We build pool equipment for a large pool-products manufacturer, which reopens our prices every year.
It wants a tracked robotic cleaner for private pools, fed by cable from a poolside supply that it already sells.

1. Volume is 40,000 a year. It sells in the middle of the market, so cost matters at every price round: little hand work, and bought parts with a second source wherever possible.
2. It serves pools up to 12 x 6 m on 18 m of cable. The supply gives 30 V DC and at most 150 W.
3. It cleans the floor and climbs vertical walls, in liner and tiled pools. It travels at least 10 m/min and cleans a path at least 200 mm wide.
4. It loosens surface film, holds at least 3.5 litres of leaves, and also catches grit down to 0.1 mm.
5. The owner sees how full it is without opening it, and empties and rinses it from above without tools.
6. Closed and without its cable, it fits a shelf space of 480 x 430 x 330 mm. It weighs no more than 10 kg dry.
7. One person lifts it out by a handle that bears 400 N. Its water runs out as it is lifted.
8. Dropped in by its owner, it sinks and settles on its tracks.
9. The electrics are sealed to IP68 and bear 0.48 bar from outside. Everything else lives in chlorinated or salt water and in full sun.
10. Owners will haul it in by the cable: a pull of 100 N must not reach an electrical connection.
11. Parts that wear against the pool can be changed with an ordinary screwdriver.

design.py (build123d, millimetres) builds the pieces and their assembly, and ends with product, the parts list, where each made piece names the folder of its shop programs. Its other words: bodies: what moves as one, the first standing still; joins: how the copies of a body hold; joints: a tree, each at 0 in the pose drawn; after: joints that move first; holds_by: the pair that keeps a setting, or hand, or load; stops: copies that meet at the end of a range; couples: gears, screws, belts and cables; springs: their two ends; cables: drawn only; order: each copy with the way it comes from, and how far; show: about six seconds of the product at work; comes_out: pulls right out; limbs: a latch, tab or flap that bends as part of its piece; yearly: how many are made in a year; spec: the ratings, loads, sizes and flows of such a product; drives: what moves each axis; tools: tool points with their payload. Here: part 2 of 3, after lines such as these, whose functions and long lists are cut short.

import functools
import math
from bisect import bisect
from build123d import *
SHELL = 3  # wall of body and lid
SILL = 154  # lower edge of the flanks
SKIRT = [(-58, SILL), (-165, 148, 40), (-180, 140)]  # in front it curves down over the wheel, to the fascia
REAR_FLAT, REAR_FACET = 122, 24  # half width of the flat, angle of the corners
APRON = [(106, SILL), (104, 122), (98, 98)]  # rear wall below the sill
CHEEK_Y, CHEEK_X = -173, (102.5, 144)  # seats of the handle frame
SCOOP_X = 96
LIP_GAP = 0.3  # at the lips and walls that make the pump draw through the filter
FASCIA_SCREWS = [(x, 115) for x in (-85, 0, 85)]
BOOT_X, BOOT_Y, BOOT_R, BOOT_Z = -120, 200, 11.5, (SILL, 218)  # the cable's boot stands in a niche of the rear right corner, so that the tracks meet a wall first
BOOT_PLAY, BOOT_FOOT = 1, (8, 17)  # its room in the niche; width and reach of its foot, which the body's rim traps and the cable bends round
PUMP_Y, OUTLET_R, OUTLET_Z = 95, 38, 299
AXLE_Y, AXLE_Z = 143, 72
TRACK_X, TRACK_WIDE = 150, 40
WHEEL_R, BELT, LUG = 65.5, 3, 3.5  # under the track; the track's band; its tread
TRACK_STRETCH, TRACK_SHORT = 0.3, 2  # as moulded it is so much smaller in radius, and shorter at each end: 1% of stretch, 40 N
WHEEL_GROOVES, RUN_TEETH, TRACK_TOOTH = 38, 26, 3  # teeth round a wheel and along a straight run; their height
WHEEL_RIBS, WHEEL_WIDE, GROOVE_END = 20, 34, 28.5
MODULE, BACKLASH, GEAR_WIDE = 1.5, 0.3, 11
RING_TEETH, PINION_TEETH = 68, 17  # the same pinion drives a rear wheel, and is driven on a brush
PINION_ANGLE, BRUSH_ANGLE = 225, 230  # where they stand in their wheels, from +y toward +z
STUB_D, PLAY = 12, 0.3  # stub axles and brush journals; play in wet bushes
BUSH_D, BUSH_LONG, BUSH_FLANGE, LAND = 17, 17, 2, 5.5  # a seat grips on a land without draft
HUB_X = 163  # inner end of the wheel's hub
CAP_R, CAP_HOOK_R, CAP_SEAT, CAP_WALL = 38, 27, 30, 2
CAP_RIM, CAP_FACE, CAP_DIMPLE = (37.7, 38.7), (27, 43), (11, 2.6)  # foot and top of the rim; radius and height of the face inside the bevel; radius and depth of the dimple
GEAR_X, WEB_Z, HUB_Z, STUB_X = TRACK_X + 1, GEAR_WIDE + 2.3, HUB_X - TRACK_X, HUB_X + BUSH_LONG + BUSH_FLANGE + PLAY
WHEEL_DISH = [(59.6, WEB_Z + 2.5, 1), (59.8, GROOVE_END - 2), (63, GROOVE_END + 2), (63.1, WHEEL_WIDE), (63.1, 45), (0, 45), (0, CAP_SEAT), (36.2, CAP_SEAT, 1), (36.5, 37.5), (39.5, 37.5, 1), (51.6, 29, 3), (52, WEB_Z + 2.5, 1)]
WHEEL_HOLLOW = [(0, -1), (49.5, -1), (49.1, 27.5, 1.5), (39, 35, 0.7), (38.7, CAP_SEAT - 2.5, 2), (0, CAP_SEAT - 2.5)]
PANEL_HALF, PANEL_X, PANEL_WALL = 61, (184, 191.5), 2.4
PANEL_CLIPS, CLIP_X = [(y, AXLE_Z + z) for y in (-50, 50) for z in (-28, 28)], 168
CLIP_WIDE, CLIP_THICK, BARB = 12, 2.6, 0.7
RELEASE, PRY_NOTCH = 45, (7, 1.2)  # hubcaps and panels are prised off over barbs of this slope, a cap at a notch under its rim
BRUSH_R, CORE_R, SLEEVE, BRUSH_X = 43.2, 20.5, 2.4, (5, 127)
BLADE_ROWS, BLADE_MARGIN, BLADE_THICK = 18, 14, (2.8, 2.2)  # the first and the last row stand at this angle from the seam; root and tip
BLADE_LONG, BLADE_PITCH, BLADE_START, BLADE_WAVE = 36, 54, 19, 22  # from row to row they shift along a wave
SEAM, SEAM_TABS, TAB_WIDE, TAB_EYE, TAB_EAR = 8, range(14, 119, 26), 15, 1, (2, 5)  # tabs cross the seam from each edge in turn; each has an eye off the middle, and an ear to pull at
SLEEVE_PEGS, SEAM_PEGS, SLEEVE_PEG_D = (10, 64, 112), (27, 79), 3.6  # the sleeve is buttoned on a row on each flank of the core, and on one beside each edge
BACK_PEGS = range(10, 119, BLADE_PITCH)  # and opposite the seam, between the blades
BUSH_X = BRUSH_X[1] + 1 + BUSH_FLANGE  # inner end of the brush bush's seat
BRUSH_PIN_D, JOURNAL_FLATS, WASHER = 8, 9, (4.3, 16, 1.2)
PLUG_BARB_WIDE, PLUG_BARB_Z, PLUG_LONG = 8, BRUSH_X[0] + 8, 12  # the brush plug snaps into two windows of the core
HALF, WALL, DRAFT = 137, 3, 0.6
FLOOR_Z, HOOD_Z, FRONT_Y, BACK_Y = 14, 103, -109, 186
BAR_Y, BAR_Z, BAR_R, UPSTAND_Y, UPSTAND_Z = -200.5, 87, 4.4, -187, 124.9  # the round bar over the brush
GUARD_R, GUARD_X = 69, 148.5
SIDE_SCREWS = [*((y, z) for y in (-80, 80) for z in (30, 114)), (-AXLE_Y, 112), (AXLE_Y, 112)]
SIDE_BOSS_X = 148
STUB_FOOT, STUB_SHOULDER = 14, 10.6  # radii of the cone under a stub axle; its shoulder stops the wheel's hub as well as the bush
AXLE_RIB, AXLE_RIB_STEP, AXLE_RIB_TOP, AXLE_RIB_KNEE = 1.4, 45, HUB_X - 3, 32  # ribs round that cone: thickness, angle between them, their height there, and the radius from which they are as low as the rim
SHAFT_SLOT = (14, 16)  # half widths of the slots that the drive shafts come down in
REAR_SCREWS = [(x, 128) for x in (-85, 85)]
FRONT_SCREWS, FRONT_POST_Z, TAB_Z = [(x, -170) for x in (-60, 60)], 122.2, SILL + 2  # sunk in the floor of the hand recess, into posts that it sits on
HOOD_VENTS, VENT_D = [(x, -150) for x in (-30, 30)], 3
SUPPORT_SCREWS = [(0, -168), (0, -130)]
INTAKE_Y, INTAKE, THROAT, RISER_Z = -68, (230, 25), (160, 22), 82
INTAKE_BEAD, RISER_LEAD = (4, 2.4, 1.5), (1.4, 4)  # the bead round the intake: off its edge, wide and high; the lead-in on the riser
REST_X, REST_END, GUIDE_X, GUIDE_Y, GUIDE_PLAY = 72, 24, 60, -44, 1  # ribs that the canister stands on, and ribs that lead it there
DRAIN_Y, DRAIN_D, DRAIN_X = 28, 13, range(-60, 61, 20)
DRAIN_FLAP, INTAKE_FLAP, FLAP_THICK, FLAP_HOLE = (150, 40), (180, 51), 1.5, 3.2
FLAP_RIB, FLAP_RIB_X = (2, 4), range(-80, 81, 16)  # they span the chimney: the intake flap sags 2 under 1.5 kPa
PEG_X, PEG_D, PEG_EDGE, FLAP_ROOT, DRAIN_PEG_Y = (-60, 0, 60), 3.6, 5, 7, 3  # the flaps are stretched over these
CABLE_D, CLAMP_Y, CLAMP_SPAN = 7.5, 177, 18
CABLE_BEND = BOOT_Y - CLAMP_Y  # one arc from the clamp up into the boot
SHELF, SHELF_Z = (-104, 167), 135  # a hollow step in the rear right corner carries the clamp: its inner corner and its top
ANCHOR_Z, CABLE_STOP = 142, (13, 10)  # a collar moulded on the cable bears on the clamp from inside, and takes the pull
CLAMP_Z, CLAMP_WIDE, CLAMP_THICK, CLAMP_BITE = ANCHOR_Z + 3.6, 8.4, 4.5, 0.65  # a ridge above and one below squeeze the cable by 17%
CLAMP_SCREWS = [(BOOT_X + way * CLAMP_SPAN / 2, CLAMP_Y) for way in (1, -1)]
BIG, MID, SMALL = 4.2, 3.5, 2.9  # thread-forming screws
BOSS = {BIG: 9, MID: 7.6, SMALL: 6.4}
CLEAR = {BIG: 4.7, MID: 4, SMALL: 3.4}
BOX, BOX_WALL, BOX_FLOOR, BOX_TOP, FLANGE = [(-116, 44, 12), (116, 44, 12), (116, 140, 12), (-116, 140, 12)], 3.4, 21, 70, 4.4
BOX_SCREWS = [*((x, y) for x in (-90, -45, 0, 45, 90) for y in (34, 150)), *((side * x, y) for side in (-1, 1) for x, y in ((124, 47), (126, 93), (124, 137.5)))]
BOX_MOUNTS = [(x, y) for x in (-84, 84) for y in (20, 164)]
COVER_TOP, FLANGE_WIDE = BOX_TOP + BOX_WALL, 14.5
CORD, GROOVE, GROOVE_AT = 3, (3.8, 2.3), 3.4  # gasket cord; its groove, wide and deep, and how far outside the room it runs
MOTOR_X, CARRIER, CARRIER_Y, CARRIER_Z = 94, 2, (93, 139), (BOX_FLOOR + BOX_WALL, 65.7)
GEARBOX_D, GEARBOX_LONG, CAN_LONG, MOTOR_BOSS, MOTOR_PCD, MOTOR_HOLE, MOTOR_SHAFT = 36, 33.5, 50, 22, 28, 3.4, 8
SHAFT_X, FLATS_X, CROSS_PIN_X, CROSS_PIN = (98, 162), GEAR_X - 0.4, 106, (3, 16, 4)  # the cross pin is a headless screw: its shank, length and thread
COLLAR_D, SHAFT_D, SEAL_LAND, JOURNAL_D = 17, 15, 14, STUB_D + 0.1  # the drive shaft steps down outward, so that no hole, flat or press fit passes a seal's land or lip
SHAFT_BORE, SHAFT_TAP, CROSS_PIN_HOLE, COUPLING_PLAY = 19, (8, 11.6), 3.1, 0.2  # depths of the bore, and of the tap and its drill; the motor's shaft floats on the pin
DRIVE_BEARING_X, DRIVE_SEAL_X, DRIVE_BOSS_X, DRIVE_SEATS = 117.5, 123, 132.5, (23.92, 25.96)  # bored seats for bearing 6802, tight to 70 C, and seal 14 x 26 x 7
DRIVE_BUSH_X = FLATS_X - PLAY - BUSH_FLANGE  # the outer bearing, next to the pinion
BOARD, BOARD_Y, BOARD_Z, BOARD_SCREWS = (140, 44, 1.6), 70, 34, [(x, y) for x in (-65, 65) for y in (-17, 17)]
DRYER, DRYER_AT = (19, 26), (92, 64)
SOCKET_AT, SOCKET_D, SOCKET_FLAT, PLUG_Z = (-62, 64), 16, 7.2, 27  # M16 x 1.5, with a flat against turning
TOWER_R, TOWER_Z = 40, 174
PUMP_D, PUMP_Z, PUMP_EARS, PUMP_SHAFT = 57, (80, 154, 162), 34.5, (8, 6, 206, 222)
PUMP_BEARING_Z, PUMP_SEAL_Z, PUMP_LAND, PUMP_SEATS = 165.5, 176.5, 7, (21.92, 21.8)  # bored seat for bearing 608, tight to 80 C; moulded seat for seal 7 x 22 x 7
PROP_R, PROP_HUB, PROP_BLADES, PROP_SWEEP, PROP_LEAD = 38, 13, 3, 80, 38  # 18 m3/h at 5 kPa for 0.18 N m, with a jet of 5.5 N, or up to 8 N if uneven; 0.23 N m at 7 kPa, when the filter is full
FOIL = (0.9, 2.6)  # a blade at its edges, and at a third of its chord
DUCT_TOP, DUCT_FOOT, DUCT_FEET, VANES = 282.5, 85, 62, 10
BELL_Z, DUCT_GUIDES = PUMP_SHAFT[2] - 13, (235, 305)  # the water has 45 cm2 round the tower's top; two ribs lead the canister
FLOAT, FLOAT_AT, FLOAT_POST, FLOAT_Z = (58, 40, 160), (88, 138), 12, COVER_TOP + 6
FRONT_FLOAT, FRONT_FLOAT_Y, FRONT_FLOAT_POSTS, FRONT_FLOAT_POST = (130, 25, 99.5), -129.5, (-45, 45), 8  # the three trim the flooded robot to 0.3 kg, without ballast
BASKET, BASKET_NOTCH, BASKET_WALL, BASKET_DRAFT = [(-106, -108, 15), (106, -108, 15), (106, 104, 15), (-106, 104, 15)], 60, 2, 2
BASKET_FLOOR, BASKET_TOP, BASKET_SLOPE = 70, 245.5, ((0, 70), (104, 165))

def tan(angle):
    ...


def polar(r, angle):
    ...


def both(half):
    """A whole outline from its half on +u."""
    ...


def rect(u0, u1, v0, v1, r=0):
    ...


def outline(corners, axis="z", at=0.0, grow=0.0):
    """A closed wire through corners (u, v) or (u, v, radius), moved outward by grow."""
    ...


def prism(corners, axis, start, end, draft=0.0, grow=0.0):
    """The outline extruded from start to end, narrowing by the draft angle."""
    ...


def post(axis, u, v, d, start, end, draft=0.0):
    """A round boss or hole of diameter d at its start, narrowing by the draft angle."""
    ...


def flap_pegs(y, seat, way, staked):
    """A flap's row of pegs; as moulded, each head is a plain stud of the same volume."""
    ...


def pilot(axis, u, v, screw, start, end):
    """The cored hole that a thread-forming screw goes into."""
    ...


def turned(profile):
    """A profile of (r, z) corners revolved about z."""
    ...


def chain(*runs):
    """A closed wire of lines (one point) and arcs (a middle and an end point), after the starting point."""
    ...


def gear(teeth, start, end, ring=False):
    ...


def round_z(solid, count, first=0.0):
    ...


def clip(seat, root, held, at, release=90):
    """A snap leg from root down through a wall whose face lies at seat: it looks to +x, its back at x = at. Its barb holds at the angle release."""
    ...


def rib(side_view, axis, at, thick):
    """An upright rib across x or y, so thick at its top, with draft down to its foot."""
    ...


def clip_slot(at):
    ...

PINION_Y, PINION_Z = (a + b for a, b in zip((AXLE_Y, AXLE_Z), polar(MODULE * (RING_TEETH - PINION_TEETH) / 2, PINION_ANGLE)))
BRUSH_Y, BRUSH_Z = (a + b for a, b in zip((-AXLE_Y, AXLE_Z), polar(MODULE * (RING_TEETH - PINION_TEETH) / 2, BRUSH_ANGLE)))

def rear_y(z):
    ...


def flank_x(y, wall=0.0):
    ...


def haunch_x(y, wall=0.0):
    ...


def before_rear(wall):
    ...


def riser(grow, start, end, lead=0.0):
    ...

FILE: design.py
def intake_bead():
    (w, d), (off, wide, high) = INTAKE, INTAKE_BEAD
    mouth = rect(-w / 2, w / 2, INTAKE_Y - d / 2, INTAKE_Y + d / 2, 5)
    return prism(mouth, "z", FLOOR_Z + 0.5, FLOOR_Z - high, 10, off + wide) - prism(mouth, "z", FLOOR_Z + 0.5, FLOOR_Z - high, -10, off)


def canister_ribs():
    """It stands on two that follow its floor; one on each side wall and two on the front wall funnel it onto the riser."""
    (y0, z0), (y1, z1), foot = *BASKET_SLOPE, FLOOR_Z + 1
    rest = [(INTAKE_Y + 12.3, foot), (INTAKE_Y + 12.3, RISER_Z - 22), (INTAKE_Y + 20, z0), (y0, z0), (REST_END, z0 + (REST_END - y0) * (z1 - z0) / (y1 - y0)), (REST_END + 1, foot)]
    taper = (BASKET_TOP - RISER_Z) * tan(BASKET_DRAFT) - GUIDE_PLAY
    x, y = BASKET[1][0] - taper, BASKET[1][1] + taper
    flank = [(x - 1, foot), (x, RISER_Z + 4), (x + 12, RISER_Z + 28), (HALF - 1.5, RISER_Z + 28), (HALF - 1.5, foot)]
    front = [(y + 0.8, foot + 1), (y, RISER_Z), (y - 1.2, HOOD_Z + WALL), (y - 11, HOOD_Z + 22), (y - 12.5, HOOD_Z + 22), (y - 13, HOOD_Z + 1.5), (FRONT_Y + 0.7, HOOD_Z + 1.5), (FRONT_Y + 1.5, foot + 6), (FRONT_Y + 5, foot + 1)]
    return [web for side in (1, -1) for web in (rib(rest, "x", side * REST_X, 1.4), rib([(side * u, z) for u, z in flank], "y", GUIDE_Y, 1.2), rib(front, "x", side * GUIDE_X, 1.2))]


def chassis_room(wall):
    lean = lambda z: (z - FLOOR_Z) * tan(DRAFT)
    side = [(UPSTAND_Y + wall, 200), (UPSTAND_Y + wall + 0.9, HOOD_Z + wall), (FRONT_Y + wall - lean(HOOD_Z), HOOD_Z + wall, 1.5 + wall), (FRONT_Y + wall, FLOOR_Z + wall, 7 - wall), (BACK_Y - wall - lean(SILL), FLOOR_Z + wall, 45 - wall), (BACK_Y - wall - lean(SILL) + lean(200), 200)]
    inner = HALF - wall * 1.3
    with BuildPart() as room:
        add(prism(side, "x", -HALF - 1, HALF + 1))
        add(prism(both([(inner, FLOOR_Z), (inner + lean(200), 200)]), "y", -220, 220), mode=Mode.INTERSECT)
        if wall == WALL:
            fillet([edge for edge in room.edges() if abs(edge.center().X) > inner - 1 and edge.center().Z < 199], WALL / 2)
    return room.part


def cable_shelf(wall):
    """The step that the cable's clamp stands on; it is hollow from below and behind."""
    return prism(rect(-HALF + (wall or 1), SHELF[0] - wall, SHELF[1] + wall, BACK_Y + 5), "z", FLOOR_Z - 1, SHELF_Z - wall, draft=DRAFT, grow=0.4)


def boot_socket_bore(wall=0.0):
    return turned([(0, SHELF_Z - 2 - wall), (7.1 + wall, SHELF_Z - 2 - wall, 7 + wall), (7.5 + wall, SILL + 15), (0, SILL + 15)]).translate((BOOT_X, BOOT_Y, 0))


def cable_slot(wall=0.0):
    """The cable is laid in here, from the socket through the rear wall."""
    return prism(rect(BOOT_X - 4.2, BOOT_X + 4.2, BACK_Y - 4.2, BOOT_Y), "z", SHELF_Z - wall, SILL + 15, draft=-DRAFT, grow=wall)


def mount_towers(wall):
    """Hollow towers under the motor block's ears."""
    return [post("z", x, y, 14 - 2 * wall, FLOOR_Z - 1, 52 - wall, draft=1.5) for x, y in BOX_MOUNTS]


def shaft_slots():
    slot = [(PINION_Y + u, *rest) for u, *rest in both([(SHAFT_SLOT[0], PINION_Z - 18, 8), (SHAFT_SLOT[1], 200)])]
    return [prism(slot, "x", side * (HALF - 6), side * 180, draft=-DRAFT) for side in (1, -1)]


def tab_y(z):
    return CHEEK_Y + SHELL + (z - SILL) * tan(DRAFT)


def chassis_front_holes():
    return [post("y", x, z, CLEAR[MID], -220, UPSTAND_Y + 6) for x, z in FASCIA_SCREWS]


def chassis_floor_holes():
    hood = [*((at, CLEAR[MID]) for at in SUPPORT_SCREWS), *((at, VENT_D) for at in HOOD_VENTS)]
    return [*(post("z", x, DRAIN_Y, DRAIN_D, FLOOR_Z - 1, FLOOR_Z + WALL + 1) for x in DRAIN_X), *(post("z", *at, d, HOOD_Z - 1, HOOD_Z + WALL + 1) for at, d in hood)]


def sill_x(y, wall=0.0):
    return max(flank_x(y, wall), haunch_x(y, wall))


def ledge():
    """The body stands on it; in front it lies inside the skirt, and at the rear it reaches the apron, so that no water gets in there."""
    x, inset, step = APRON[0][0] + 0.6, SHELL + LIP_GAP, SKIRT[0][0] + 1
    plan = [(sill_x(y, SHELL) - 0.4, y) for y in (tab_y(SILL), -160, -148, -134, -120, -90, step)]
    plan += [(sill_x(y) - 1, y) for y in (step + 0.1, -20, 175)]
    plan += [(REAR_FLAT, rear_y(SILL) - 1, 39), (x, rear_y(SILL) - 1), (x - 0.1, rear_y(SILL) - inset)]
    with BuildPart() as plate:
        add(prism(both(plan), "z", SILL - 4, SILL))
        add(prism(both([(HALF - 8, SILL - 3), (170, SILL - 2.4), (170, SILL + 1)]), "y", -200, 200), mode=Mode.INTERSECT)
        add(prism([(BACK_Y - 3, SILL - 3.1), (200, SILL - 2.6), (200, SILL - 5), (BACK_Y - 3, SILL - 5)], "x", -170, 170), mode=Mode.SUBTRACT)
    return plate.part


def make_chassis(staked=True):
    lean = lambda z: (z - FLOOR_Z) * tan(DRAFT)
    hood, tab_x = HOOD_Z + WALL, SCOOP_X + SHELL + 0.6 + LIP_GAP
    side_view = [(BAR_Y, BAR_Z, BAR_R), (BAR_Y + 5.6, BAR_Z, 1), (BAR_Y + 5.8, BAR_Z + 7.3, 3), (UPSTAND_Y + 1.2, HOOD_Z, 3), (FRONT_Y - lean(HOOD_Z), HOOD_Z, 1.5), (FRONT_Y, FLOOR_Z, 7), (BACK_Y - lean(SILL), FLOOR_Z, 45), (BACK_Y, SILL)]
    side_view += [(tab_y(SILL), SILL), (tab_y(UPSTAND_Z), UPSTAND_Z), (UPSTAND_Y, UPSTAND_Z), (UPSTAND_Y, hood + 1, 3), (BAR_Y, BAR_Z + 6.5, BAR_R)]
    with BuildPart() as chassis:
        add(prism(side_view, "x", -HALF, HALF))
        add(ledge())
        add(chassis_room(WALL), mode=Mode.SUBTRACT)
        for side in (1, -1):
            for y in (-10, 70):
                x = side * (HALF - 1)
                gusset = prism([(x, SILL - 11), (side * (sill_x(y) - 3), SILL - 7), (side * (sill_x(y) - 3), SILL - 1), (x, SILL - 1)], "y", y - 2, y + 2)
                add(gusset & prism(rect(y - 1.1, y + 1.1, 100, 200), "x", x, side * 170, draft=DRAFT))
            for y in (-105, 60, 150):  # locate the body
                x = side * (min(sill_x(y - 5, SHELL), sill_x(y + 5, SHELL)) - 1.5)
                add(prism(rect(x - 1.1, x + 1.1, y - 5, y + 5), "z", SILL - 1, SILL + 5, draft=4))
            face = [(SCOOP_X, hood - 1), (SCOOP_X + 0.2, UPSTAND_Z), (tab_x, UPSTAND_Z), (tab_x + 0.6, TAB_Z + 1), (HALF - 1, TAB_Z + 1), (HALF - 0.4, hood - 1)]
            tab = [(tab_y(hood - 1), hood - 1), (tab_y(TAB_Z), TAB_Z), (tab_y(TAB_Z) + 2.3, TAB_Z), (tab_y(TAB_Z) + 2.3 + lean(65), hood - 1)]
            add(prism(tab, "x", -140, 140) & prism([(side * x, z) for x, z in face], "y", -180, -160))  # shuts the front
            add(prism(rect(*sorted((side * (SCOOP_X + 0.1), side * (SCOOP_X + 2.5))), UPSTAND_Y + 1.5, CHEEK_Y + 4), "z", hood - 1, UPSTAND_Z, draft=DRAFT))
            add([post("x", y, z, BOSS[BIG] + 0.2, side * (HALF - 1), side * SIDE_BOSS_X, draft=1) for y, z in SIDE_SCREWS])
            add([pilot("x", y, z, BIG, side * SIDE_BOSS_X, side * (HALF - 0.6)) for y, z in SIDE_SCREWS], mode=Mode.SUBTRACT)
        add(riser(2.5, FLOOR_Z + 1, RISER_Z, RISER_LEAD[0]))
        fillet([edge for edge in chassis.edges(Select.NEW) if abs(edge.center().Z - FLOOR_Z - WALL) < 0.01], WALL / 2)
        add([intake_bead(), *canister_ribs(), *(hollow & chassis_room(WALL / 2) for hollow in (*mount_towers(0), cable_shelf(0)))])
        for x, y in BOX_MOUNTS:
            add(post("z", x, y, BOSS[BIG], BOX_TOP - FLANGE, 51, draft=-DRAFT))
            add(pilot("z", x, y, BIG, BOX_TOP - FLANGE, 52), mode=Mode.SUBTRACT)
        add(prism(rect(BOOT_X - 7, BOOT_X + 7, CLAMP_Y - 1.7, CLAMP_Y + 1.7), "z", SHELF_Z - 0.5, ANCHOR_Z - CABLE_D / 2 + CLAMP_BITE, draft=10))
        for x, y in FRONT_SCREWS:  # stays for the posts, which the robot hangs on when it is lifted
            add(rib([(UPSTAND_Y + 2, hood - 1), (UPSTAND_Y + 2, FRONT_POST_Z - 5.5), (y + 5, FRONT_POST_Z - 5.5), (y + 16, hood - 1)], "x", x, 2))
        for at, size, foot, top in [*((at, BIG, hood, FRONT_POST_Z) for at in FRONT_SCREWS), *((at, MID, SHELF_Z, CLAMP_Z) for at in CLAMP_SCREWS)]:
            add(post("z", *at, BOSS[size], top, foot - 1, draft=-DRAFT))
            add(pilot("z", *at, size, top, foot), mode=Mode.SUBTRACT)
        for x in FRONT_FLOAT_POSTS:
            add(post("z", x, FRONT_FLOAT_Y, FRONT_FLOAT_POST, hood - 1, hood + 20, draft=DRAFT) - post("z", x, FRONT_FLOAT_Y, FRONT_FLOAT_POST - 4, hood + 20, hood, draft=DRAFT))
        for x, z in REAR_SCREWS:
            seat = prism(rect(x - 9, x + 9, z - 9, z + 9), "y", 180, 200) & before_rear(SHELL)
            add(post("y", x, z, BOSS[BIG] + 0.2, BACK_Y - 2, 200, draft=1) & seat)
            add(pilot("y", x, z, BIG, rear_y(z) - SHELL + 0.5, BACK_Y - 2.3), mode=Mode.SUBTRACT)
        add(flap_pegs(DRAIN_PEG_Y, FLOOR_Z, -1, staked))
        r = BOOT_R - 1.2
        socket = [(0, SHELF_Z - 5), (r - 0.3, SHELF_Z - 5, r - 0.5), (r, SILL), (9.2, SILL), (9, SILL + 12), (0, SILL + 12)]
        add(turned(socket).translate((BOOT_X, BOOT_Y, 0)))
        add(prism(rect(BOOT_X - 7.2, BOOT_X + 7.2, BACK_Y - 2, BOOT_Y), "z", SILL, SHELF_Z - WALL, draft=DRAFT))
        add([boot_socket_bore(), cable_slot(), cable_shelf(WALL)], mode=Mode.SUBTRACT)
        add([riser(0, FLOOR_Z - 1, RISER_Z + 1), *mount_towers(2.5), *shaft_slots(), *chassis_front_holes(), *chassis_floor_holes()], mode=Mode.SUBTRACT)
    return chassis.part


def side_frame_bumps(wall):
    """Hollow towers on the plate: wall = 0 is their outside."""
    start = HALF + 1 if not wall else HALF - 1
    bumps = [post("x", y, z, BOSS[BIG] + 5.6 - 2 * wall, start, SIDE_BOSS_X + 2.5 - wall, draft=1) for y, z in SIDE_SCREWS]
    bumps += [prism(rect(y - 12, y + 12, z - 10, z + 10, 4), "x", start, CLIP_X - wall, draft=2, grow=-wall) for y, z in PANEL_CLIPS]
    foot, shoulder = STUB_FOOT - wall, STUB_SHOULDER - wall
    cone = [(0, start), (foot + 0.1, start), (foot, HALF + 2.6), (shoulder + 0.2, GEAR_X - 1), (shoulder, HUB_X - PLAY - wall), (0, HUB_X - PLAY - wall)]
    return bumps + [Plane((0, y, AXLE_Z), z_dir=(1, 0, 0)).location * turned(cone) for y in (-AXLE_Y, AXLE_Y)]


def axle_ribs():
    """Behind the wheels, they keep each stub axle square against the track's pull and its gear; they run out to the rim, but not where the gear lies, nor up into the screw's tower."""
    root, r = STUB_SHOULDER - 1, GUARD_R - 1.3
    web = rib([(root, HALF + 1), (AXLE_Y, HALF + 1), (AXLE_Y, GUARD_X), (AXLE_RIB_KNEE, GUARD_X), (root, AXLE_RIB_TOP)], "y", 0, AXLE_RIB)
    plate = prism(rect(-AXLE_Y - r, AXLE_Y + r, AXLE_Z - r, AXLE_Z + r, r - 0.01), "x", HALF, HUB_X)
    places = [(y, turn) for y, gear_at in ((AXLE_Y, PINION_ANGLE), (-AXLE_Y, BRUSH_ANGLE)) for turn in range(0, 360, AXLE_RIB_STEP) if turn != 90 and abs(turn - gear_at) > AXLE_RIB_STEP / 2]
    return [(on_axle(1, y, AXLE_Z, 0, turn) * web) & plate for y, turn in places]


def brush_cup(wall):
    return post("x", BRUSH_Y, BRUSH_Z, 32 - 1.6 * wall, BUSH_X + wall, HALF + 1 + wall, draft=-8)


def panel_slots():
    return [prism([(y + v, z + math.copysign(1, z - AXLE_Z) * u) for u, v, _ in clip_slot(0)], "x", CLIP_X - 4, CLIP_X + 1) for y, z in PANEL_CLIPS]


def stub_hollows():
    return [post("x", y, AXLE_Z, 6.4, HUB_X - 4, STUB_X - 15, draft=2) for y in (-AXLE_Y, AXLE_Y)]


def side_frame_holes():
    holes = [post("x", y, z, CLEAR[BIG], SIDE_BOSS_X - 1, SIDE_BOSS_X + 3) for y, z in SIDE_SCREWS]
    return [*holes, Plane((DRIVE_BUSH_X, PINION_Y, PINION_Z), z_dir=(1, 0, 0)).location * bush_seat(1.5), Plane((BUSH_X, BRUSH_Y, BRUSH_Z), z_dir=(-1, 0, 0)).location * bush_seat(), *panel_slots()]


def drive_spigot():
    """Goes into the motor housing's bore: it sets the pinion's mesh and keeps the seal in."""
    r, tip = DRIVE_SEATS[1] / 2 - 0.12, DRIVE_SEAL_X + 7.3
    return Plane((0, PINION_Y, PINION_Z), z_dir=(1, 0, 0)).location * turned([(0, tip), (r - 0.5, tip), (r, tip + 0.5), (r + 0.1, HALF + 1), (0, HALF + 1)])


def slot_cover():
    """A tongue over the chassis's slot, and a shelf that makes good the ledge."""
    half = SHAFT_SLOT[0] + (SHAFT_SLOT[1] - SHAFT_SLOT[0]) * (SILL - PINION_Z + 15) / (218 - PINION_Z) - LIP_GAP
    y0, y1 = PINION_Y - half, PINION_Y + half
    shelf = prism(rect(y0, y1, SILL - 3.6, SILL - 0.2), "x", HALF, 170, draft=DRAFT) & prism([(HALF - 1, y0 - 1), (sill_x(y0) - 1, y0 - 1), (sill_x(y1) - 1, y1 + 1), (HALF - 1, y1 + 1)], "z", SILL - 5, SILL)
    return [prism(rect(y0 - 4, y1 + 4, AXLE_Z + GUARD_R - 1.5, SILL - 3.2), "x", HALF, HALF + 2.6, draft=1), shelf]


def make_left_side_frame():
    with BuildPart() as frame:
        with BuildSketch(Plane.YZ.offset(HALF)):
            with Locations((0, AXLE_Z)):
                SlotCenterToCenter(2 * AXLE_Y, 2 * GUARD_R)
        extrude(amount=GUARD_X - HALF, taper=1)  # the rim keeps the track from walking inward
        with BuildSketch(Plane.YZ.offset(GUARD_X)):
            with Locations((0, AXLE_Z)):
                SlotCenterToCenter(2 * AXLE_Y, 2 * (GUARD_R - 2.6))
        extrude(amount=HALF + 2.6 - GUARD_X, taper=1, mode=Mode.SUBTRACT)
        add([*side_frame_bumps(0), brush_cup(0), drive_spigot(), *slot_cover()])
        add(axle_ribs())
        add([*side_frame_bumps(2.5), brush_cup(2.5)], mode=Mode.SUBTRACT)
        add(post("x", BRUSH_Y, BRUSH_Z, BUSH_D + 5.4, BUSH_X + 1, BUSH_X + BUSH_LONG, draft=1))
        add(post("x", PINION_Y, PINION_Z, BUSH_D + 5.4, DRIVE_BUSH_X, HALF + 1, draft=-1))
        for way in (1, -1):  # skids behind the straight runs
            z = AXLE_Z + way * (WHEEL_R - TRACK_TOOTH - 2)
            add(prism(rect(-88, 88, z - 1.3, z + 1.3, 1.2), "x", HALF + 1, 176, draft=DRAFT))
        for y in (-AXLE_Y, AXLE_Y):
            add(post("x", y, AXLE_Z, STUB_D, STUB_X, HUB_X - 2, draft=-DRAFT))
            add(pilot("x", y, AXLE_Z, BIG, STUB_X, STUB_X - 13), mode=Mode.SUBTRACT)
        add([*stub_hollows(), *side_frame_holes()], mode=Mode.SUBTRACT)
    return frame.part


def make_right_side_frame():
    with BuildPart() as frame:
        add(mirror(make_left_side_frame(), Plane.YZ, mode=Mode.PRIVATE))
    return frame.part


def flap(size):
    """Its row of pegs lies on the x axis."""
    with BuildPart() as sheet:
        with BuildSketch():
            with Locations((0, size[1] / 2 - PEG_EDGE)):
                RectangleRounded(*size, 4)
            with Locations(*((x, 0) for x in PEG_X)):
                Circle(FLAP_HOLE / 2, mode=Mode.SUBTRACT)
        extrude(amount=FLAP_THICK)
    return sheet.part


def make_drain_flap():
    return flap(DRAIN_FLAP)


def make_intake_flap():
    """It hinges between its pegs and its ribs."""
    (thick, high), end = FLAP_RIB, INTAKE_FLAP[1] - PEG_EDGE - 1.5
    with BuildPart() as valve:
        add(flap(INTAKE_FLAP))
        add([prism(rect(x - thick / 2, x + thick / 2, FLAP_ROOT + 0.2, end, 0.6), "z", FLAP_THICK, FLAP_THICK + high, draft=2) for x in FLAP_RIB_X])
    return valve.part


def make_cable_clamp():
    with BuildPart() as clamp:
        with BuildSketch():
            SlotCenterToCenter(CLAMP_SPAN, CLAMP_WIDE)
            with GridLocations(CLAMP_SPAN, 1, 2, 1):
                Circle(CLEAR[MID] / 2, mode=Mode.SUBTRACT)
        extrude(amount=CLAMP_THICK, taper=2)
        add(prism(rect(-4.4, 4.4, -1.1, 1.1), "z", 0, ANCHOR_Z + CABLE_D / 2 - CLAMP_BITE - CLAMP_Z, draft=20))
    return clamp.part


def boot_bore():
    return turned([(0, -1), (8.7, -1), (8.5, 12.5), (4.6, 13.5), (CABLE_D / 2 + 0.25, 30), (CABLE_D / 2 - 0.1, 65), (0, 65)])


def boot_foot():
    """It lies on the cable in the chassis's slot."""
    (wide, reach), centre = BOOT_FOOT, ANCHOR_Z + CABLE_BEND - BOOT_Z[0]
    saddle = post("x", -CABLE_BEND, centre, 2 * CABLE_BEND - CABLE_D, -wide, wide)
    return prism(rect(-wide / 2, wide / 2, -reach, -9), "z", 0, -CABLE_BEND / 2, draft=2) & saddle


def make_cable_boot():
    high = BOOT_Z[1] - BOOT_Z[0]
    with BuildPart() as boot:
        add(turned([(0, 0), (BOOT_R, 0), (BOOT_R - 0.8, high - 0.3, 2), (0, high)]))
        add(boot_foot())
        for z in (20, 33, 46):  # notches let it bend
            add([prism(rect(-15, 15, z - 2, z + 2, 1), "y", side * 5.6, side * 15, draft=-3) for side in (1, -1)], mode=Mode.SUBTRACT)
        add(boot_bore(), mode=Mode.SUBTRACT)
    return boot.part


# ---- Wheels and tracks: z runs outward from the track's inner edge
def wheel_grooves(z):
    grow, runs, pitch = (GROOVE_END - z) * tan(DRAFT), [], 360 / WHEEL_GROOVES
    for k in range(WHEEL_GROOVES):
        at = lambda r, off: Vector(*polar(r - grow, 90 + k * pitch + math.degrees((off + math.copysign(grow, off)) / r)), z)
        floor = WHEEL_R - TRACK_TOOTH - 0.3
        runs += [[Vector(*polar(WHEEL_R - grow, 90 + (k - 0.5) * pitch), z), at(WHEEL_R, -2.7)], [at(floor, -1.9)], [at(floor, 1.9)], [at(WHEEL_R, 2.7)]]
    return Wire([Edge.make_three_point_arc(a[-1], *b) if len(b) == 2 else Edge.make_line(a[-1], b[0]) for a, b in zip(runs[-1:] + runs, runs)])


def hubcap_slots():
    return round_z(prism(clip_slot(CAP_HOOK_R), "z", CAP_SEAT - 4, CAP_SEAT + 1), 4)

def make_wheel():
    with BuildPart() as wheel:
        add(Solid.make_loft([wheel_grooves(0.5), wheel_grooves(GROOVE_END)], ruled=True))
        add(turned([(0, GROOVE_END), (WHEEL_R, GROOVE_END), (WHEEL_R - 0.07, WHEEL_WIDE - 0.5), (WHEEL_R - 0.6, WHEEL_WIDE), (60, WHEEL_WIDE), (45, 40), (0, 40)]))
        add(turned(WHEEL_DISH), mode=Mode.SUBTRACT)
        spoke = prism([(41, 35.5), (47, 35.5), (64, WHEEL_WIDE - 1), (64, GROOVE_END + 1), (61, GROOVE_END - 2), (61, WEB_Z + 1), (50.5, WEB_Z + 1), (50.5, 28.5)], "y", -2, 2) & prism(rect(30, 70, -1.05, 1.05), "z", WEB_Z, 37, draft=DRAFT)
        add(round_z(spoke.solid(), WHEEL_RIBS))
        add([turned(WHEEL_HOLLOW), turned([(55.3, 0), (59.5, 0), (59.3, WEB_Z), (55.5, WEB_Z)]), gear(RING_TEETH, 0, WEB_Z, ring=True)], mode=Mode.SUBTRACT)
        add(post("z", 0, 0, BUSH_D + 5, HUB_Z, CAP_SEAT - 1, draft=-1))
        notch = prism(rect(CAP_R - 4, CAP_R + 2.3, -PRY_NOTCH[0] / 2, PRY_NOTCH[0] / 2), "z", 39, 37.5 - PRY_NOTCH[1], draft=3)
        add([Pos(0, 0, CAP_SEAT) * bush_seat(), *hubcap_slots(), notch.rotate(Axis.Z, 180 + 180 / WHEEL_RIBS)], mode=Mode.SUBTRACT)
    return wheel.part


def bush_seat(past=1):
    """Its mouth lies on z = 0, and it runs so far past the bush."""
    r = BUSH_D / 2 - 0.05
    return turned([(0, 1), (r + 0.4, 1), (r + 0.4, 0), (r, -0.4), (r, -LAND), (r - (BUSH_LONG + past - LAND) * tan(1), -BUSH_LONG - past), (0, -BUSH_LONG - past)])


def make_bush():
    """The flange's underside lies on z = 0."""
    r, bore = BUSH_D / 2, (STUB_D + PLAY) / 2
    tip, mouth = r - (BUSH_LONG - 1 - LAND) * tan(1), bore + (BUSH_LONG + BUSH_FLANGE) * tan(DRAFT)
    with BuildPart() as bush:
        with BuildSketch(Plane.XZ):
            Polygon((mouth, 0.4 - BUSH_LONG), (mouth + 0.4, -BUSH_LONG), (tip - 0.5, -BUSH_LONG), (tip, 1 - BUSH_LONG), (r, -LAND), (r, 0), (r + 2.4, 0), (r + 2.5, BUSH_FLANGE), (bore + 0.4, BUSH_FLANGE), (bore, BUSH_FLANGE - 0.4), align=None)
        revolve(axis=Axis.Z)
    return bush.part


def hubcap_form(wall):
    """A flat face inside a wide bevel, with a dimple in the middle."""
    (foot, rim), (r, high), (dimple, deep) = CAP_RIM, CAP_FACE, CAP_DIMPLE
    at = lambda r, z: Vector(r, 0, z - wall)
    edge = [[at(CAP_R - 0.05, rim)], [at(CAP_R, foot)]] if not wall else [[at(CAP_R + wall * 0.2, rim - 0.2)], [at(CAP_R + wall * 0.2, foot - 1)]]
    section = chain([at(0, high + 0.2 - deep)], [at(dimple / 2, high + 0.2 - 0.76 * deep), at(dimple, high + 0.2)], [at(r - 0.2 * wall, high)], *edge, [Vector(0, 0, edge[1][0].Z)])
    return Solid.revolve(Face(section), 360, Axis.Z)


def make_hubcap():
    with BuildPart() as cap:
        add(hubcap_form(0))
        add(hubcap_form(CAP_WALL), mode=Mode.SUBTRACT)
        add(round_z(clip(CAP_SEAT, CAP_FACE[1] - CAP_WALL + 0.1, 2.5, CAP_HOOK_R, RELEASE), 4))
    return cap.part


def track_place(step):
    """Where the track's inner face lies, so many teeth on from the top of the rear wheel, at one pitch along the band's middle; its x points outward."""
    run, middle, teeth = AXLE_Y - TRACK_SHORT, WHEEL_R + BELT / 2, RUN_TEETH + WHEEL_GROOVES / 2
    half = 2 * run + math.pi * middle
    side, way = divmod(((step - RUN_TEETH / 2) / teeth * half + run) % (2 * half), half)
    along = min(way, 2 * run)
    return Rot(Z=180 * side) * Pos(run - along, 0) * Rot(Z=90 + math.degrees((way - along) / middle)) * Pos(WHEEL_R, 0)


def make_track():
    teeth, top, run = 2 * RUN_TEETH + WHEEL_GROOVES, WHEEL_R + BELT + LUG, AXLE_Y - TRACK_SHORT
    with BuildPart() as track:
        with BuildSketch():
            SlotCenterToCenter(2 * run, 2 * (WHEEL_R + BELT))
            with Locations(*(track_place(k - WHEEL_GROOVES / 4) for k in range(0, teeth, 2))):
                Polygon((BELT - 1, -4), (BELT + LUG, -2.2), (BELT + LUG, 2.2), (BELT - 1, 4), align=None)
            SlotCenterToCenter(2 * run, 2 * (WHEEL_R - TRACK_STRETCH), mode=Mode.SUBTRACT)
        extrude(amount=TRACK_WIDE)
        edges = [(0, top - 2), (2, top + 0.2), (TRACK_WIDE - 4, top + 0.2), (TRACK_WIDE, top - LUG + 0.5)]  # the lugs' ends are bevelled
        add(Solid.make_loft([outline(rect(-run - r, run + r, -r, r, r - 0.01), "z", z) for z, r in edges], ruled=True), mode=Mode.INTERSECT)
        with BuildSketch(Plane.XY.offset(0)):
            with Locations(*(track_place(k) for k in range(teeth))):
                Polygon((-TRACK_TOOTH, -1.6), (1, -2.6), (1, 2.6), (-TRACK_TOOTH, 1.6), align=None)
        extrude(amount=GROOVE_END - 0.5)
    return track.part


def panel_form(wall):
    arc = [Vector(PANEL_X[k] - wall, -130, AXLE_Z + z) for k, z in ((0, -PANEL_HALF), (1, 0), (0, PANEL_HALF))]
    back = TRACK_X + GROOVE_END + 0.5 - wall
    with BuildPart() as form:
        add(Solid.extrude(Face(chain(arc[:1], arc[1:], [Vector(170, -130, arc[2].Z)], [Vector(170, -130, arc[0].Z)])), (0, 260, 0)))
        add(prism(rect(-110, 110, AXLE_Z - PANEL_HALF + 0.1, AXLE_Z + PANEL_HALF - 0.1, 2), "x", back, 195, draft=2, grow=-wall * 0.9), mode=Mode.INTERSECT)
        add([post("x", y, AXLE_Z, 2 * (WHEEL_R + 1 + wall * 0.8), back, 195, draft=-16) for y in (-AXLE_Y, AXLE_Y)], mode=Mode.SUBTRACT)
    return form.part


def panel_clip_place(y, z):
    return Plane((0, y, z), x_dir=(0, 0, math.copysign(1, z - AXLE_Z)), z_dir=(1, 0, 0)).location


def make_side_panel():
    with BuildPart() as panel:
        add(panel_form(0))
        add(panel_form(PANEL_WALL), mode=Mode.SUBTRACT)
        add([panel_clip_place(y, z) * clip(CLIP_X, 188.6, 2.5, 0, RELEASE) for y, z in PANEL_CLIPS])
    return panel.part


# ---- Gears: z runs outward from the robot's middle
def pinion_pockets(face, way):
    """They core out the wall behind the flats, from both faces."""
    return round_z(prism(rect(-3, 3, 6.4, 8.6, 1), "z", face, face + way * 5.6, draft=1), 2)


def make_pinion():
    """It sits on two flats of a drive shaft or a brush core, and is screwed against their end."""
    end, r, flat = SHAFT_X[1], JOURNAL_D / 2 + 0.05, JOURNAL_FLATS / 2 + 0.05
    lead = lambda half: [(half + 0.6, GEAR_X - 0.1), (half + 0.1, GEAR_X + 0.4), (half, end - LAND), (half, end)]
    with BuildPart() as pinion:
        add(gear(PINION_TEETH, GEAR_X, GEAR_X + GEAR_WIDE))
        add(post("z", 0, 0, 20.4, end - 1, end + 2.5, draft=3))
        add(turned([(0, GEAR_X - 0.1), *lead(r), (0, end)]) & prism(both(lead(flat)), "x", -10, 10), mode=Mode.SUBTRACT)
        add([post("z", 0, 0, 4.4, end - 1, end + 3), *pinion_pockets(GEAR_X, 1), *pinion_pockets(end + 2.5, -1)], mode=Mode.SUBTRACT)
    return pinion.part


# ---- Brush: z runs outward from the robot's middle, the sleeve's seam lies on +x
def core_hollow():
    start, end = BRUSH_X
    return turned([(0, 0), (CORE_R - 2, 0), (CORE_R - 2, start + 0.5 + LAND), (CORE_R - 3.3, end - 2.2, 1.5), (3.2, end - 2, 1), (2.85, SHAFT_X[1] - 15), (0, SHAFT_X[1] - 15)])


def row_angle(k):
    """Of a row of blades, from the seam; a half number lies between two rows."""
    return BLADE_MARGIN + k * (360 - 2 * BLADE_MARGIN) / (BLADE_ROWS - 1)


def seam_tabs():
    """Each tab's place, and the edge that it grows from."""
    return [(z, (-1) ** k) for k, z in enumerate(SEAM_TABS)]


def sleeve_pegs(d, past):
    """Those at the seam stand along x, and so lean toward it: a pull draws the sleeve down on them."""
    r = CORE_R + SLEEVE
    (_, beside), (flank, _) = polar(r, row_angle(0.5)), polar(r, row_angle(3.5))

    def peg(axis, off, z, way, proud):
        return post(axis, off, z, d, way * (math.sqrt(CORE_R**2 - off**2) - 1.2), way * (math.sqrt(r * r - off**2) + proud))

    pegs = [peg("x", edge * TAB_EYE, z, 1, 2.5 * past) for z, edge in seam_tabs()]
    pegs += [peg("x", edge * beside, z, 1, past) for z in SEAM_PEGS for edge in (1, -1)]
    pegs += [peg("y", flank, z, way, past) for z in SLEEVE_PEGS for way in (1, -1)]
    return pegs + [peg("x", 0, z, -1, past) for z in BACK_PEGS]


def make_brush_core():
    start, end = BRUSH_X
    with BuildPart() as core:
        with BuildSketch(Plane.XZ):
            Polygon((0, start + 0.5), (CORE_R, start + 0.5), (CORE_R, end + 0.3), (STUB_D / 2, end + 0.7), (STUB_D / 2, SHAFT_X[1]), (0, SHAFT_X[1]), align=None)
        revolve(axis=Axis.Z)
        add([prism(rect(-9, 9, side * JOURNAL_FLATS / 2, side * 9), "z", FLATS_X, SHAFT_X[1] + 1) for side in (1, -1)], mode=Mode.SUBTRACT)  # for the brush gear
        chamfer(core.faces().sort_by(Axis.Z)[-1].edges(), 0.5)
        add(sleeve_pegs(SLEEVE_PEG_D, 1.2))
        window = rect(-PLUG_BARB_WIDE / 2 - 0.5, PLUG_BARB_WIDE / 2 + 0.5, PLUG_BARB_Z - 0.3, PLUG_BARB_Z + 4.8)
        add([prism(window, "y", side * (CORE_R - 4), side * (CORE_R + 1), draft=-3) for side in (1, -1)], mode=Mode.SUBTRACT)
        add([core_hollow(), pilot("z", 0, 0, BIG, SHAFT_X[1], SHAFT_X[1] - 12)], mode=Mode.SUBTRACT)
    return core.part


def make_brush_plug():
    start, bore = BRUSH_X[0] + 0.5, (BRUSH_PIN_D + PLAY) / 2
    r, end = CORE_R - 2.08, start + PLUG_LONG
    with BuildPart() as plug:
        with BuildSketch(Plane.XZ):
            Polygon((bore + 11 * tan(DRAFT), start - 2), (CORE_R - 0.5, start - 2), (CORE_R - 0.5, start), (r, start), (r - 0.15, end - 0.5), (r - 0.6, end), (r - 1.9, end), (r - 2.1, start), (bore + 2.3, start), (bore + 2.1, start + 9), (bore, start + 9), align=None)
        revolve(axis=Axis.Z)
        barb = turned([(r - 1, PLUG_BARB_Z), (r + BARB + 0.05, PLUG_BARB_Z), (r + BARB, PLUG_BARB_Z + 0.8), (r - 0.3, end - 0.6), (r - 1, end - 0.6)])
        add(barb & prism(rect(-PLUG_BARB_WIDE / 2, PLUG_BARB_WIDE / 2, -30, 30), "z", PLUG_BARB_Z - 1, end, draft=1))
        add(round_z(post("z", r - 6.5, 0, 6, start + 1, start - 3, draft=2), 4, 45), mode=Mode.SUBTRACT)  # the core floods and drains here
    return plug.part


def blade_rows():
    """Each row's angle, and the stretches that its blades take."""
    start, end = BRUSH_X
    for turn in map(row_angle, range(BLADE_ROWS)):
        first = BLADE_START - polar(BLADE_WAVE, turn)[1]
        spans = [(max(a := first + j * BLADE_PITCH, start), min(a + BLADE_LONG, end)) for j in range(-1, 4)]
        yield turn, [(a, b) for a, b in spans if b - a > 7]


def sleeve_blade(start, end):
    """It stands on +x."""
    root, (thick, thin) = CORE_R + SLEEVE - 0.6, BLADE_THICK
    wedge = prism([(root - 1, -thick / 2), (BRUSH_R + 1, -thin / 2), (BRUSH_R + 1, thin / 2), (root - 1, thick / 2)], "z", 0, 140)
    return (prism([(root, start), (BRUSH_R, start + 0.6, 2), (BRUSH_R, end - 0.6, 2), (root, end)], "y", -2, 2) & wedge).solid()


def make_blade_sleeve():
    top, half, (ear, high) = CORE_R + SLEEVE, TAB_WIDE / 2, TAB_EAR
    with BuildPart() as sleeve:
        with BuildSketch(Plane.XY.offset(BRUSH_X[0])):
            Circle(top)
            Circle(CORE_R - 0.04, mode=Mode.SUBTRACT)  # buttoned, it is taut
        extrude(amount=BRUSH_X[1] - BRUSH_X[0])
        tabs = [prism(rect(*sorted((edge * SEAM, edge * (0.8 - SEAM / 2))), z - half, z + half, 2.5), "x", 10, top + 1) for z, edge in seam_tabs()]
        add(prism(rect(-SEAM / 2, SEAM / 2, 0, 140), "x", 10, top + 1) - tabs, mode=Mode.SUBTRACT)
        add([prism(rect(top - 2, top + high, edge * TAB_EYE - 2.8, edge * TAB_EYE + 2.8, 1.8), "z", z - half + 2.5, z - half + 2.5 + ear) for z, edge in seam_tabs()])
        add([sleeve_blade(*span).rotate(Axis.Z, turn) for turn, spans in blade_rows() for span in spans])
        add(sleeve_pegs(SLEEVE_PEG_D - 0.3, 1), mode=Mode.SUBTRACT)  # eyes, tight on the pegs
    return sleeve.part


def make_brush_support():
    y, z, r = BRUSH_Y, BRUSH_Z, CORE_R
    side_view = [(y - 14, HOOD_Z), (y - r - 1, z - r - 1, r), (y + r + 8, z - r - 1, r), (y + 42, HOOD_Z)]
    with BuildPart() as support:
        for side in (1, -1):
            add([prism(side_view, "x", 0, side * 1.8), post("x", y, z, 14, 0, side * (BRUSH_X[0] - 1.8), draft=10), post("x", y, z, BRUSH_PIN_D, side * 14, 0, draft=-DRAFT)])
        add([post("z", u, v, BOSS[MID], HOOD_Z, HOOD_Z - 14) for u, v in SUPPORT_SCREWS])
        add([*(post("x", y, z, 3.6, 0, side * 15, draft=-1) for side in (1, -1)), *(pilot("z", u, v, MID, HOOD_Z, HOOD_Z - 12) for u, v in SUPPORT_SCREWS)], mode=Mode.SUBTRACT)
    return support.part


# ---- Motor block
def box_room(wall):
    """The housing's room, grown by so much; it has its named sizes at the rim."""
    return prism(BOX, "z", BOX_TOP + 1, BOX_FLOOR + BOX_WALL - wall, draft=DRAFT, grow=wall)


def drive_bores(stock=0.0):
    """As moulded, the seats have so much a side to be bored out."""
    profile = [(0, 110), (10, 110), (10, DRIVE_BEARING_X)]
    for d, start, end, lead in zip(DRIVE_SEATS, (DRIVE_BEARING_X, DRIVE_SEAL_X), (DRIVE_SEAL_X, DRIVE_BOSS_X), (0.3, 0.5)):
        profile += [(d / 2 - stock, start), (d / 2 - stock / 2, end - lead - stock / 2), (d / 2 + lead, end)]
    return [Plane((0, PINION_Y, PINION_Z), z_dir=(side, 0, 0)).location * turned([*profile, (profile[-1][0], 170), (0, 170)]) for side in (1, -1)]


def make_motor_housing(stock=0.0):
    floor, under = BOX_FLOOR + BOX_WALL, BOX_TOP - FLANGE
    with BuildPart() as housing:
        flange = Solid.make_loft([outline(BOX, "z", z, grow) for z, grow in ((BOX_TOP, FLANGE_WIDE), (under + 0.2, FLANGE_WIDE - 0.2), (under, 2))], ruled=True)
        add([prism(BOX, "z", BOX_TOP, BOX_FLOOR, draft=DRAFT, grow=BOX_WALL), flange])
        add([prism(rect(x - 8, x + 8, min(y - 7, 36), 36, 6) if y < 100 else rect(x - 8, x + 8, 148, y + 7, 6), "z", BOX_TOP, under, draft=2) for x, y in BOX_MOUNTS])
        add([post("z", x, y, BOSS[MID], under + 1, under - 8, draft=1) for x, y in BOX_SCREWS])
        add([post("x", PINION_Y, PINION_Z, 32, side * 117, side * DRIVE_BOSS_X, draft=1) for side in (1, -1)])
        add(box_room(0), mode=Mode.SUBTRACT)
        for side in (1, -1):
            for x in (MOTOR_X - 1.4, MOTOR_X + CARRIER + 1.4):  # grooves for the carrier
                for y0, y1 in ((CARRIER_Y[0] - 1.5, CARRIER_Y[0] + 3), (CARRIER_Y[1] - 3, 141)):
                    add(prism(rect(side * x - 1.3, side * x + 1.3, y0, y1), "z", floor - 1, 58, draft=DRAFT))
            add(prism(rect(*sorted((side * (MOTOR_X - 2.7), side * 117)), CARRIER_Y[0] - 2.8, CARRIER_Y[0] - 0.2), "z", floor - 1, 58, draft=DRAFT))
            add(prism(rect(side * 25 - 1.2, side * 25 + 1.2, PINION_Y - 14, PINION_Y + 14), "z", floor - 1, PINION_Z - 12, draft=1) - post("x", PINION_Y, PINION_Z, GEARBOX_D, -40, 40))  # saddle
        for x, y in BOARD_SCREWS:
            add(post("z", x, BOARD_Y + y, BOSS[SMALL], BOARD_Z, floor - 1, draft=-1))
            add(pilot("z", x, BOARD_Y + y, SMALL, BOARD_Z, floor + 0.5), mode=Mode.SUBTRACT)
        add(post("z", *DRYER_AT, DRYER[0] + 4.6, floor - 1, floor + 8, draft=1) - post("z", *DRYER_AT, DRYER[0] + 0.4, floor - 2, floor + 9, draft=-DRAFT))
        groove = [prism(BOX, "z", BOX_TOP, BOX_TOP - GROOVE[1], draft=way * 2, grow=GROOVE_AT + way * GROOVE[0] / 2) for way in (1, -1)]
        add([groove[0] - groove[1], *drive_bores(stock), *(pilot("z", x, y, MID, BOX_TOP, BOX_TOP - 10.6) for x, y in BOX_SCREWS), *(post("z", x, y, CLEAR[BIG], 60, 75) for x, y in BOX_MOUNTS)], mode=Mode.SUBTRACT)
    return housing.part


def make_housing_gasket():
    """An endless cord, as it lies squeezed in its groove."""
    with BuildPart() as gasket:
        path = outline(BOX, "z", BOX_TOP - GROOVE[1] + CORD / 2 - 0.35, GROOVE_AT)
        with BuildSketch(Plane(path @ 0, z_dir=path % 0)):
            Circle(CORD / 2)
        sweep(path=path)
    return gasket.part


def tower(wall, foot=BOX_TOP - 1):
    return post("z", 0, PUMP_Y, 2 * (TOWER_R + wall), TOWER_Z + wall, foot, draft=-DRAFT)


def on_pump_axis(profile):
    return turned(profile).translate((0, PUMP_Y, 0))


def pump_ears():
    return [(x, PUMP_Y + y) for x, y in (polar(PUMP_EARS, 45 + 90 * k) for k in range(4))]


def duct_feet():
    return [(x, PUMP_Y + y) for x, y in (polar(DUCT_FEET, 45 + 90 * k) for k in range(4))]


def cover_holes():
    socket = post("z", 0, 0, SOCKET_D + 0.2, BOX_TOP - 1, COVER_TOP + 1) - prism(rect(-9, 9, SOCKET_FLAT + 0.1, 9), "z", BOX_TOP - 2, COVER_TOP + 2)
    return [socket.translate((*SOCKET_AT, 0)), *(post("z", x, y, CLEAR[MID], BOX_TOP - 1, COVER_TOP + 1) for x, y in BOX_SCREWS)]


def pump_bore(stock=0.0):
    """As moulded, the bearing's seat has so much a side to be bored out."""
    mouth, b, s = PUMP_Z[2] + 0.5, PUMP_BEARING_Z + 7, PUMP_SEAL_Z
    bearing, seal = (d / 2 for d in PUMP_SEATS)
    lower = [(0, mouth - 1), (bearing + 0.5, mouth - 1), (bearing + 0.5, mouth), (bearing - stock / 2, mouth + 0.5 + stock / 2), (bearing - stock, b), (8.5, b)]
    return on_pump_axis([*lower, (8.6, s), (seal, s), (seal, s + LAND), (seal + 0.05, s + 7), (11.5, s + 7.5), (11.5, s + 9), (0, s + 9)])


def make_motor_cover(stock=0.0):
    with BuildPart() as cover:
        add([prism(BOX, "z", BOX_TOP, COVER_TOP, draft=1, grow=FLANGE_WIDE), tower(BOX_WALL - 0.4, BOX_TOP + 1)])
        add(prism(BOX, "z", BOX_TOP, BOX_TOP - 4, draft=3, grow=-0.3) - prism(BOX, "z", BOX_TOP, BOX_TOP - 4, draft=-3, grow=-2.5))  # spigot
        add([prism(rect(side * (MOTOR_X + 1) - 1.3, side * (MOTOR_X + 1) + 1.3, 100, 132), "z", BOX_TOP + 1, CARRIER_Z[1] + 0.4, draft=2) for side in (1, -1)])  # holds the carrier down
        add([prism(rect(*sorted((side * 40, side * 114)), y - 1.1, y + 1.1), "z", COVER_TOP - 1, COVER_TOP + 6, draft=2) for side in (1, -1) for y in (84, 106)])
        add(post("z", *DRYER_AT, 3.6, BOX_FLOOR + BOX_WALL + DRYER[1] + 0.2, BOX_TOP + 1, draft=-1))  # and the desiccant
        add(tower(0), mode=Mode.SUBTRACT)
        add([post("z", 0, PUMP_Y, 28, PUMP_Z[2] + 0.5, TOWER_Z + 1, draft=-1), post("z", 0, PUMP_Y, 28, PUMP_SEAL_Z + 7.5, TOWER_Z + 1, draft=-1)])
        for (x, y), start, end in [*((at, PUMP_Z[2], TOWER_Z + 1) for at in pump_ears()), *((at, DUCT_FOOT, COVER_TOP - 1) for at in duct_feet())]:
            add(post("z", x, y, BOSS[MID], start, end, draft=-1))
            add(post("z", x, y, 0.87 * MID, start, start + math.copysign(11, end - start), DRAFT), mode=Mode.SUBTRACT)  # wider pilots, since PC cracks
        for side in (1, -1):
            at = (side * FLOAT_AT[0], FLOAT_AT[1] - 6)
            add(post("z", *at, FLOAT_POST, COVER_TOP - 1, COVER_TOP + 45, draft=DRAFT))
            add(post("z", *at, FLOAT_POST - 4.4, COVER_TOP + 45, COVER_TOP, draft=DRAFT), mode=Mode.SUBTRACT)
            add(post("z", *at, 24, COVER_TOP - 1, FLOAT_Z, draft=2) - post("z", *at, 19.6, COVER_TOP - 1, FLOAT_Z, draft=-2))
        add([pump_bore(stock), *cover_holes()], mode=Mode.SUBTRACT)
    return cover.part


def float_socket():
    return post("z", 0, -6, FLOAT_POST - 0.6, 0, 42, draft=DRAFT)


def make_float():
    w, d, high = FLOAT
    with BuildPart() as block:
        with BuildSketch():
            RectangleRounded(w, d, 8)
        extrude(amount=high, taper=1)
        fillet(block.edges().group_by(Axis.Z)[-1], 4)
        add(float_socket(), mode=Mode.SUBTRACT)
    return block.part


def front_float_sockets():
    """For the two posts, and for the head of the brush support's screw."""
    return [*(post("z", x, 0, FRONT_FLOAT_POST - 0.6, 0, 22, draft=DRAFT) for x in FRONT_FLOAT_POSTS), post("z", 0, 0, 10, 0, 4, draft=2)]


def make_front_float():
    w, d, high = FRONT_FLOAT
    with BuildPart() as block:
        with BuildSketch():
            RectangleRounded(w, d, 6)
        extrude(amount=high, taper=1)
        fillet(block.edges().group_by(Axis.Z)[-1], 3)
        add(front_float_sockets(), mode=Mode.SUBTRACT)
    return block.part


def motor_screws():
    return [polar(MOTOR_PCD / 2, 45 + 90 * k) for k in range(4)]


def carrier_outline():
    half = (CARRIER_Y[1] - CARRIER_Y[0]) / 2
    return rect(-half, half, CARRIER_Z[0] - PINION_Z, CARRIER_Z[1] - PINION_Z, 2)


def make_motor_carrier():
    (u0, v0, r), _, (u1, v1, _), _ = carrier_outline()
    with BuildPart() as plate:
        with BuildSketch():
            with Locations(((u0 + u1) / 2, (v0 + v1) / 2)):
                RectangleRounded(u1 - u0, v1 - v0, r)
            Circle(MOTOR_BOSS / 2 + 0.05, mode=Mode.SUBTRACT)
            for turn in (45, 135):  # the screws' holes are open toward the middle, since no die leaves so thin a web
                SlotCenterToCenter(MOTOR_PCD, MOTOR_HOLE, rotation=turn, mode=Mode.SUBTRACT)
        extrude(amount=CARRIER)
    return plate.part


def drilled(d, depth):
    """Down from z = 0, to the tip of a 140 degree drill."""
    return turned([(0, 0), (d / 2, 0), (d / 2, d / 2 * tan(20) - depth), (0, -depth)])


def shaft_steps():
    """From the collar outward, as (r, z): the bearing's seat, the seal's land and the journal, each with a lead-in."""
    seat, land, journal, end = SHAFT_D / 2, SEAL_LAND / 2, JOURNAL_D / 2, SHAFT_X[1]
    return [(seat, DRIVE_BEARING_X), (seat, DRIVE_SEAL_X - 0.5), (land, DRIVE_SEAL_X + 0.7), (land, DRIVE_SEAL_X + 6.2), (journal, DRIVE_SEAL_X + 8.2), (journal, end - 0.5), (journal - 0.5, end)]


def make_drive_shaft():
    start, end = SHAFT_X
    r = COLLAR_D / 2
    with BuildPart() as shaft:
        with BuildSketch(Plane.XZ):
            Polygon((0, start), (r - 0.5, start), (r, start + 0.5), (r, DRIVE_BEARING_X), *shaft_steps(), (0, end), align=None)
        revolve(axis=Axis.Z)
        add([prism(rect(-r, r, side * JOURNAL_FLATS / 2, side * r), "z", FLATS_X, end + 1) for side in (1, -1)], mode=Mode.SUBTRACT)
        add(Pos(0, 0, start) * Rot(X=180) * drilled(MOTOR_SHAFT + COUPLING_PLAY, SHAFT_BORE), mode=Mode.SUBTRACT)
        add([Pos(0, 0, end) * drilled(3.3, SHAFT_TAP[1]), post("z", 0, 0, 4, end, end - SHAFT_TAP[0])], mode=Mode.SUBTRACT)  # M4
        add([post("x", 0, CROSS_PIN_X, CROSS_PIN_HOLE, 0, r + 1), post("x", 0, CROSS_PIN_X, CROSS_PIN[0], 0, -r - 1)], mode=Mode.SUBTRACT)  # M3 in the far wall
    return shaft.part


def along_blade(section, reach, splay=0):
    """A loft along a blade's helix; section gives how far it reaches below and above the helix, at a share of the chord. Its ends lean out downward by splay."""
    wires = []
    for k in range(17):
        turn, (under, over) = PROP_SWEEP * k / 16, section(k / 16)
        z = PUMP_SHAFT[2] + 2.2 + PROP_LEAD * turn / 360
        lean = (1 - k / 8) * under * tan(splay)
        corners = [(PROP_HUB - 1, lean, z - under), (reach, lean, z - under), (reach, 0, z + over), (PROP_HUB - 1, 0, z + over)]
        wires.append(Wire.make_polygon(corners).rotate(Axis.Z, -turn))
    return Solid.make_loft(wires)


def blade():
    """A foil with a fine nose and tail; it throws the water upward when the propeller turns anticlockwise, seen from above, which tightens its screw."""
    edge, thick = FOIL
    return along_blade(lambda s: [(edge + (thick - edge) * 2.6 * math.sqrt(s) * (1 - s)) / 2] * 2, PROP_R)


def under_blade(reach=PROP_R):
    return along_blade(lambda s: (30, 0), reach, 5)


def propeller_hollow():
    _, d, start, end = PUMP_SHAFT
    with BuildPart() as hollow:
        add(turned([(5.6, start - 5), (PROP_HUB - 1.9, start - 5), (PROP_HUB - 2.3, end), (5.9, end)]))
        bore = turned([(0, start - 1), (d / 2 + 0.2, start - 1), (d / 2 + 0.05, end - LAND), (d / 2 + 0.05, end), (0, end)])
        flat = d / 2 - 0.95
        add(bore - prism([(flat + 0.15, start - 2), (flat, end - LAND), (flat, end + 1), (d, end + 1), (d, start - 2)], "y", -d, d))
        add(post("z", 0, 0, 11.4, start - 5, start))
    return hollow.part


def make_propeller():
    _, _, start, end = PUMP_SHAFT
    with BuildPart() as propeller:
        add(turned([(0, start - 4), (PROP_HUB, start - 4), (PROP_HUB - 0.3, end + 2.5, 2.5), (0, end + 2.5)]))
        pad = under_blade() & post("z", 0, 0, 2 * PROP_HUB + 0.2, start - 4, end, draft=-1)  # under each blade the hub's draft runs the other way
        add(round_z(blade(), PROP_BLADES))
        add(round_z(pad.solid(), PROP_BLADES))
        add([propeller_hollow(), post("z", 0, 0, 3.3, end - 1, end + 3)], mode=Mode.SUBTRACT)
    return propeller.part


def duct_form(wall):
    """The duct's inside, grown by so much: a skirt round the tower, a bell and the tube round the propeller."""
    r, start = PROP_R + 1, PUMP_SHAFT[2]
    return turned([(0, DUCT_FOOT - 9), (52 + wall, DUCT_FOOT - 9), (50.5 + wall, BELL_Z + wall / 2, 12 + wall), (r + 0.2 + wall, start + 1 + wall / 2, 8 - wall), (r - 0.6 + wall, DUCT_TOP), (0, DUCT_TOP)])


def duct_windows():
    return round_z(prism(both([(27, DUCT_FOOT - 10), (18.5, BELL_Z - 7, 8)]), "x", 35, 70, draft=-25, grow=-4), 4)


def make_pump_duct():
    with BuildPart() as duct:
        add(duct_form(2.4) & post("z", 0, 0, 200, DUCT_FOOT, 300))
        add(round_z(prism(rect(50, DUCT_FEET + 5.5, -5.5, 5.5, 4), "z", DUCT_FOOT, DUCT_FOOT + 3), 4, 45))
        knee = 135
        reach = BASKET_NOTCH + (BASKET_TOP - knee) * tan(BASKET_DRAFT) - GUIDE_PLAY
        guide = rib([(52, DUCT_FOOT), (reach + 0.6, DUCT_FOOT), (reach, knee), (52, BELL_Z - 15)], "y", 0, 1.2)
        add([guide.rotate(Axis.Z, turn) for turn in DUCT_GUIDES])
        add([duct_form(0), *duct_windows(), *round_z(post("z", DUCT_FEET, 0, CLEAR[MID], DUCT_FOOT - 1, DUCT_FOOT + 4), 4, 45)], mode=Mode.SUBTRACT)
        add(turned([(OUTLET_R - 3, DUCT_TOP - 2.2), (OUTLET_R + 1.5, DUCT_TOP - 2.2), (OUTLET_R + 1.5, DUCT_TOP), (OUTLET_R - 3, DUCT_TOP)]))
        add(turned([(6.3, DUCT_TOP - 24), (7.7, DUCT_TOP - 24), (8, DUCT_TOP), (6, DUCT_TOP)]))
        add(round_z(prism(rect(7, PROP_R + 1.8, -0.9, 0.9), "z", DUCT_TOP, DUCT_TOP - 24, draft=DRAFT), VANES))
    return duct.part
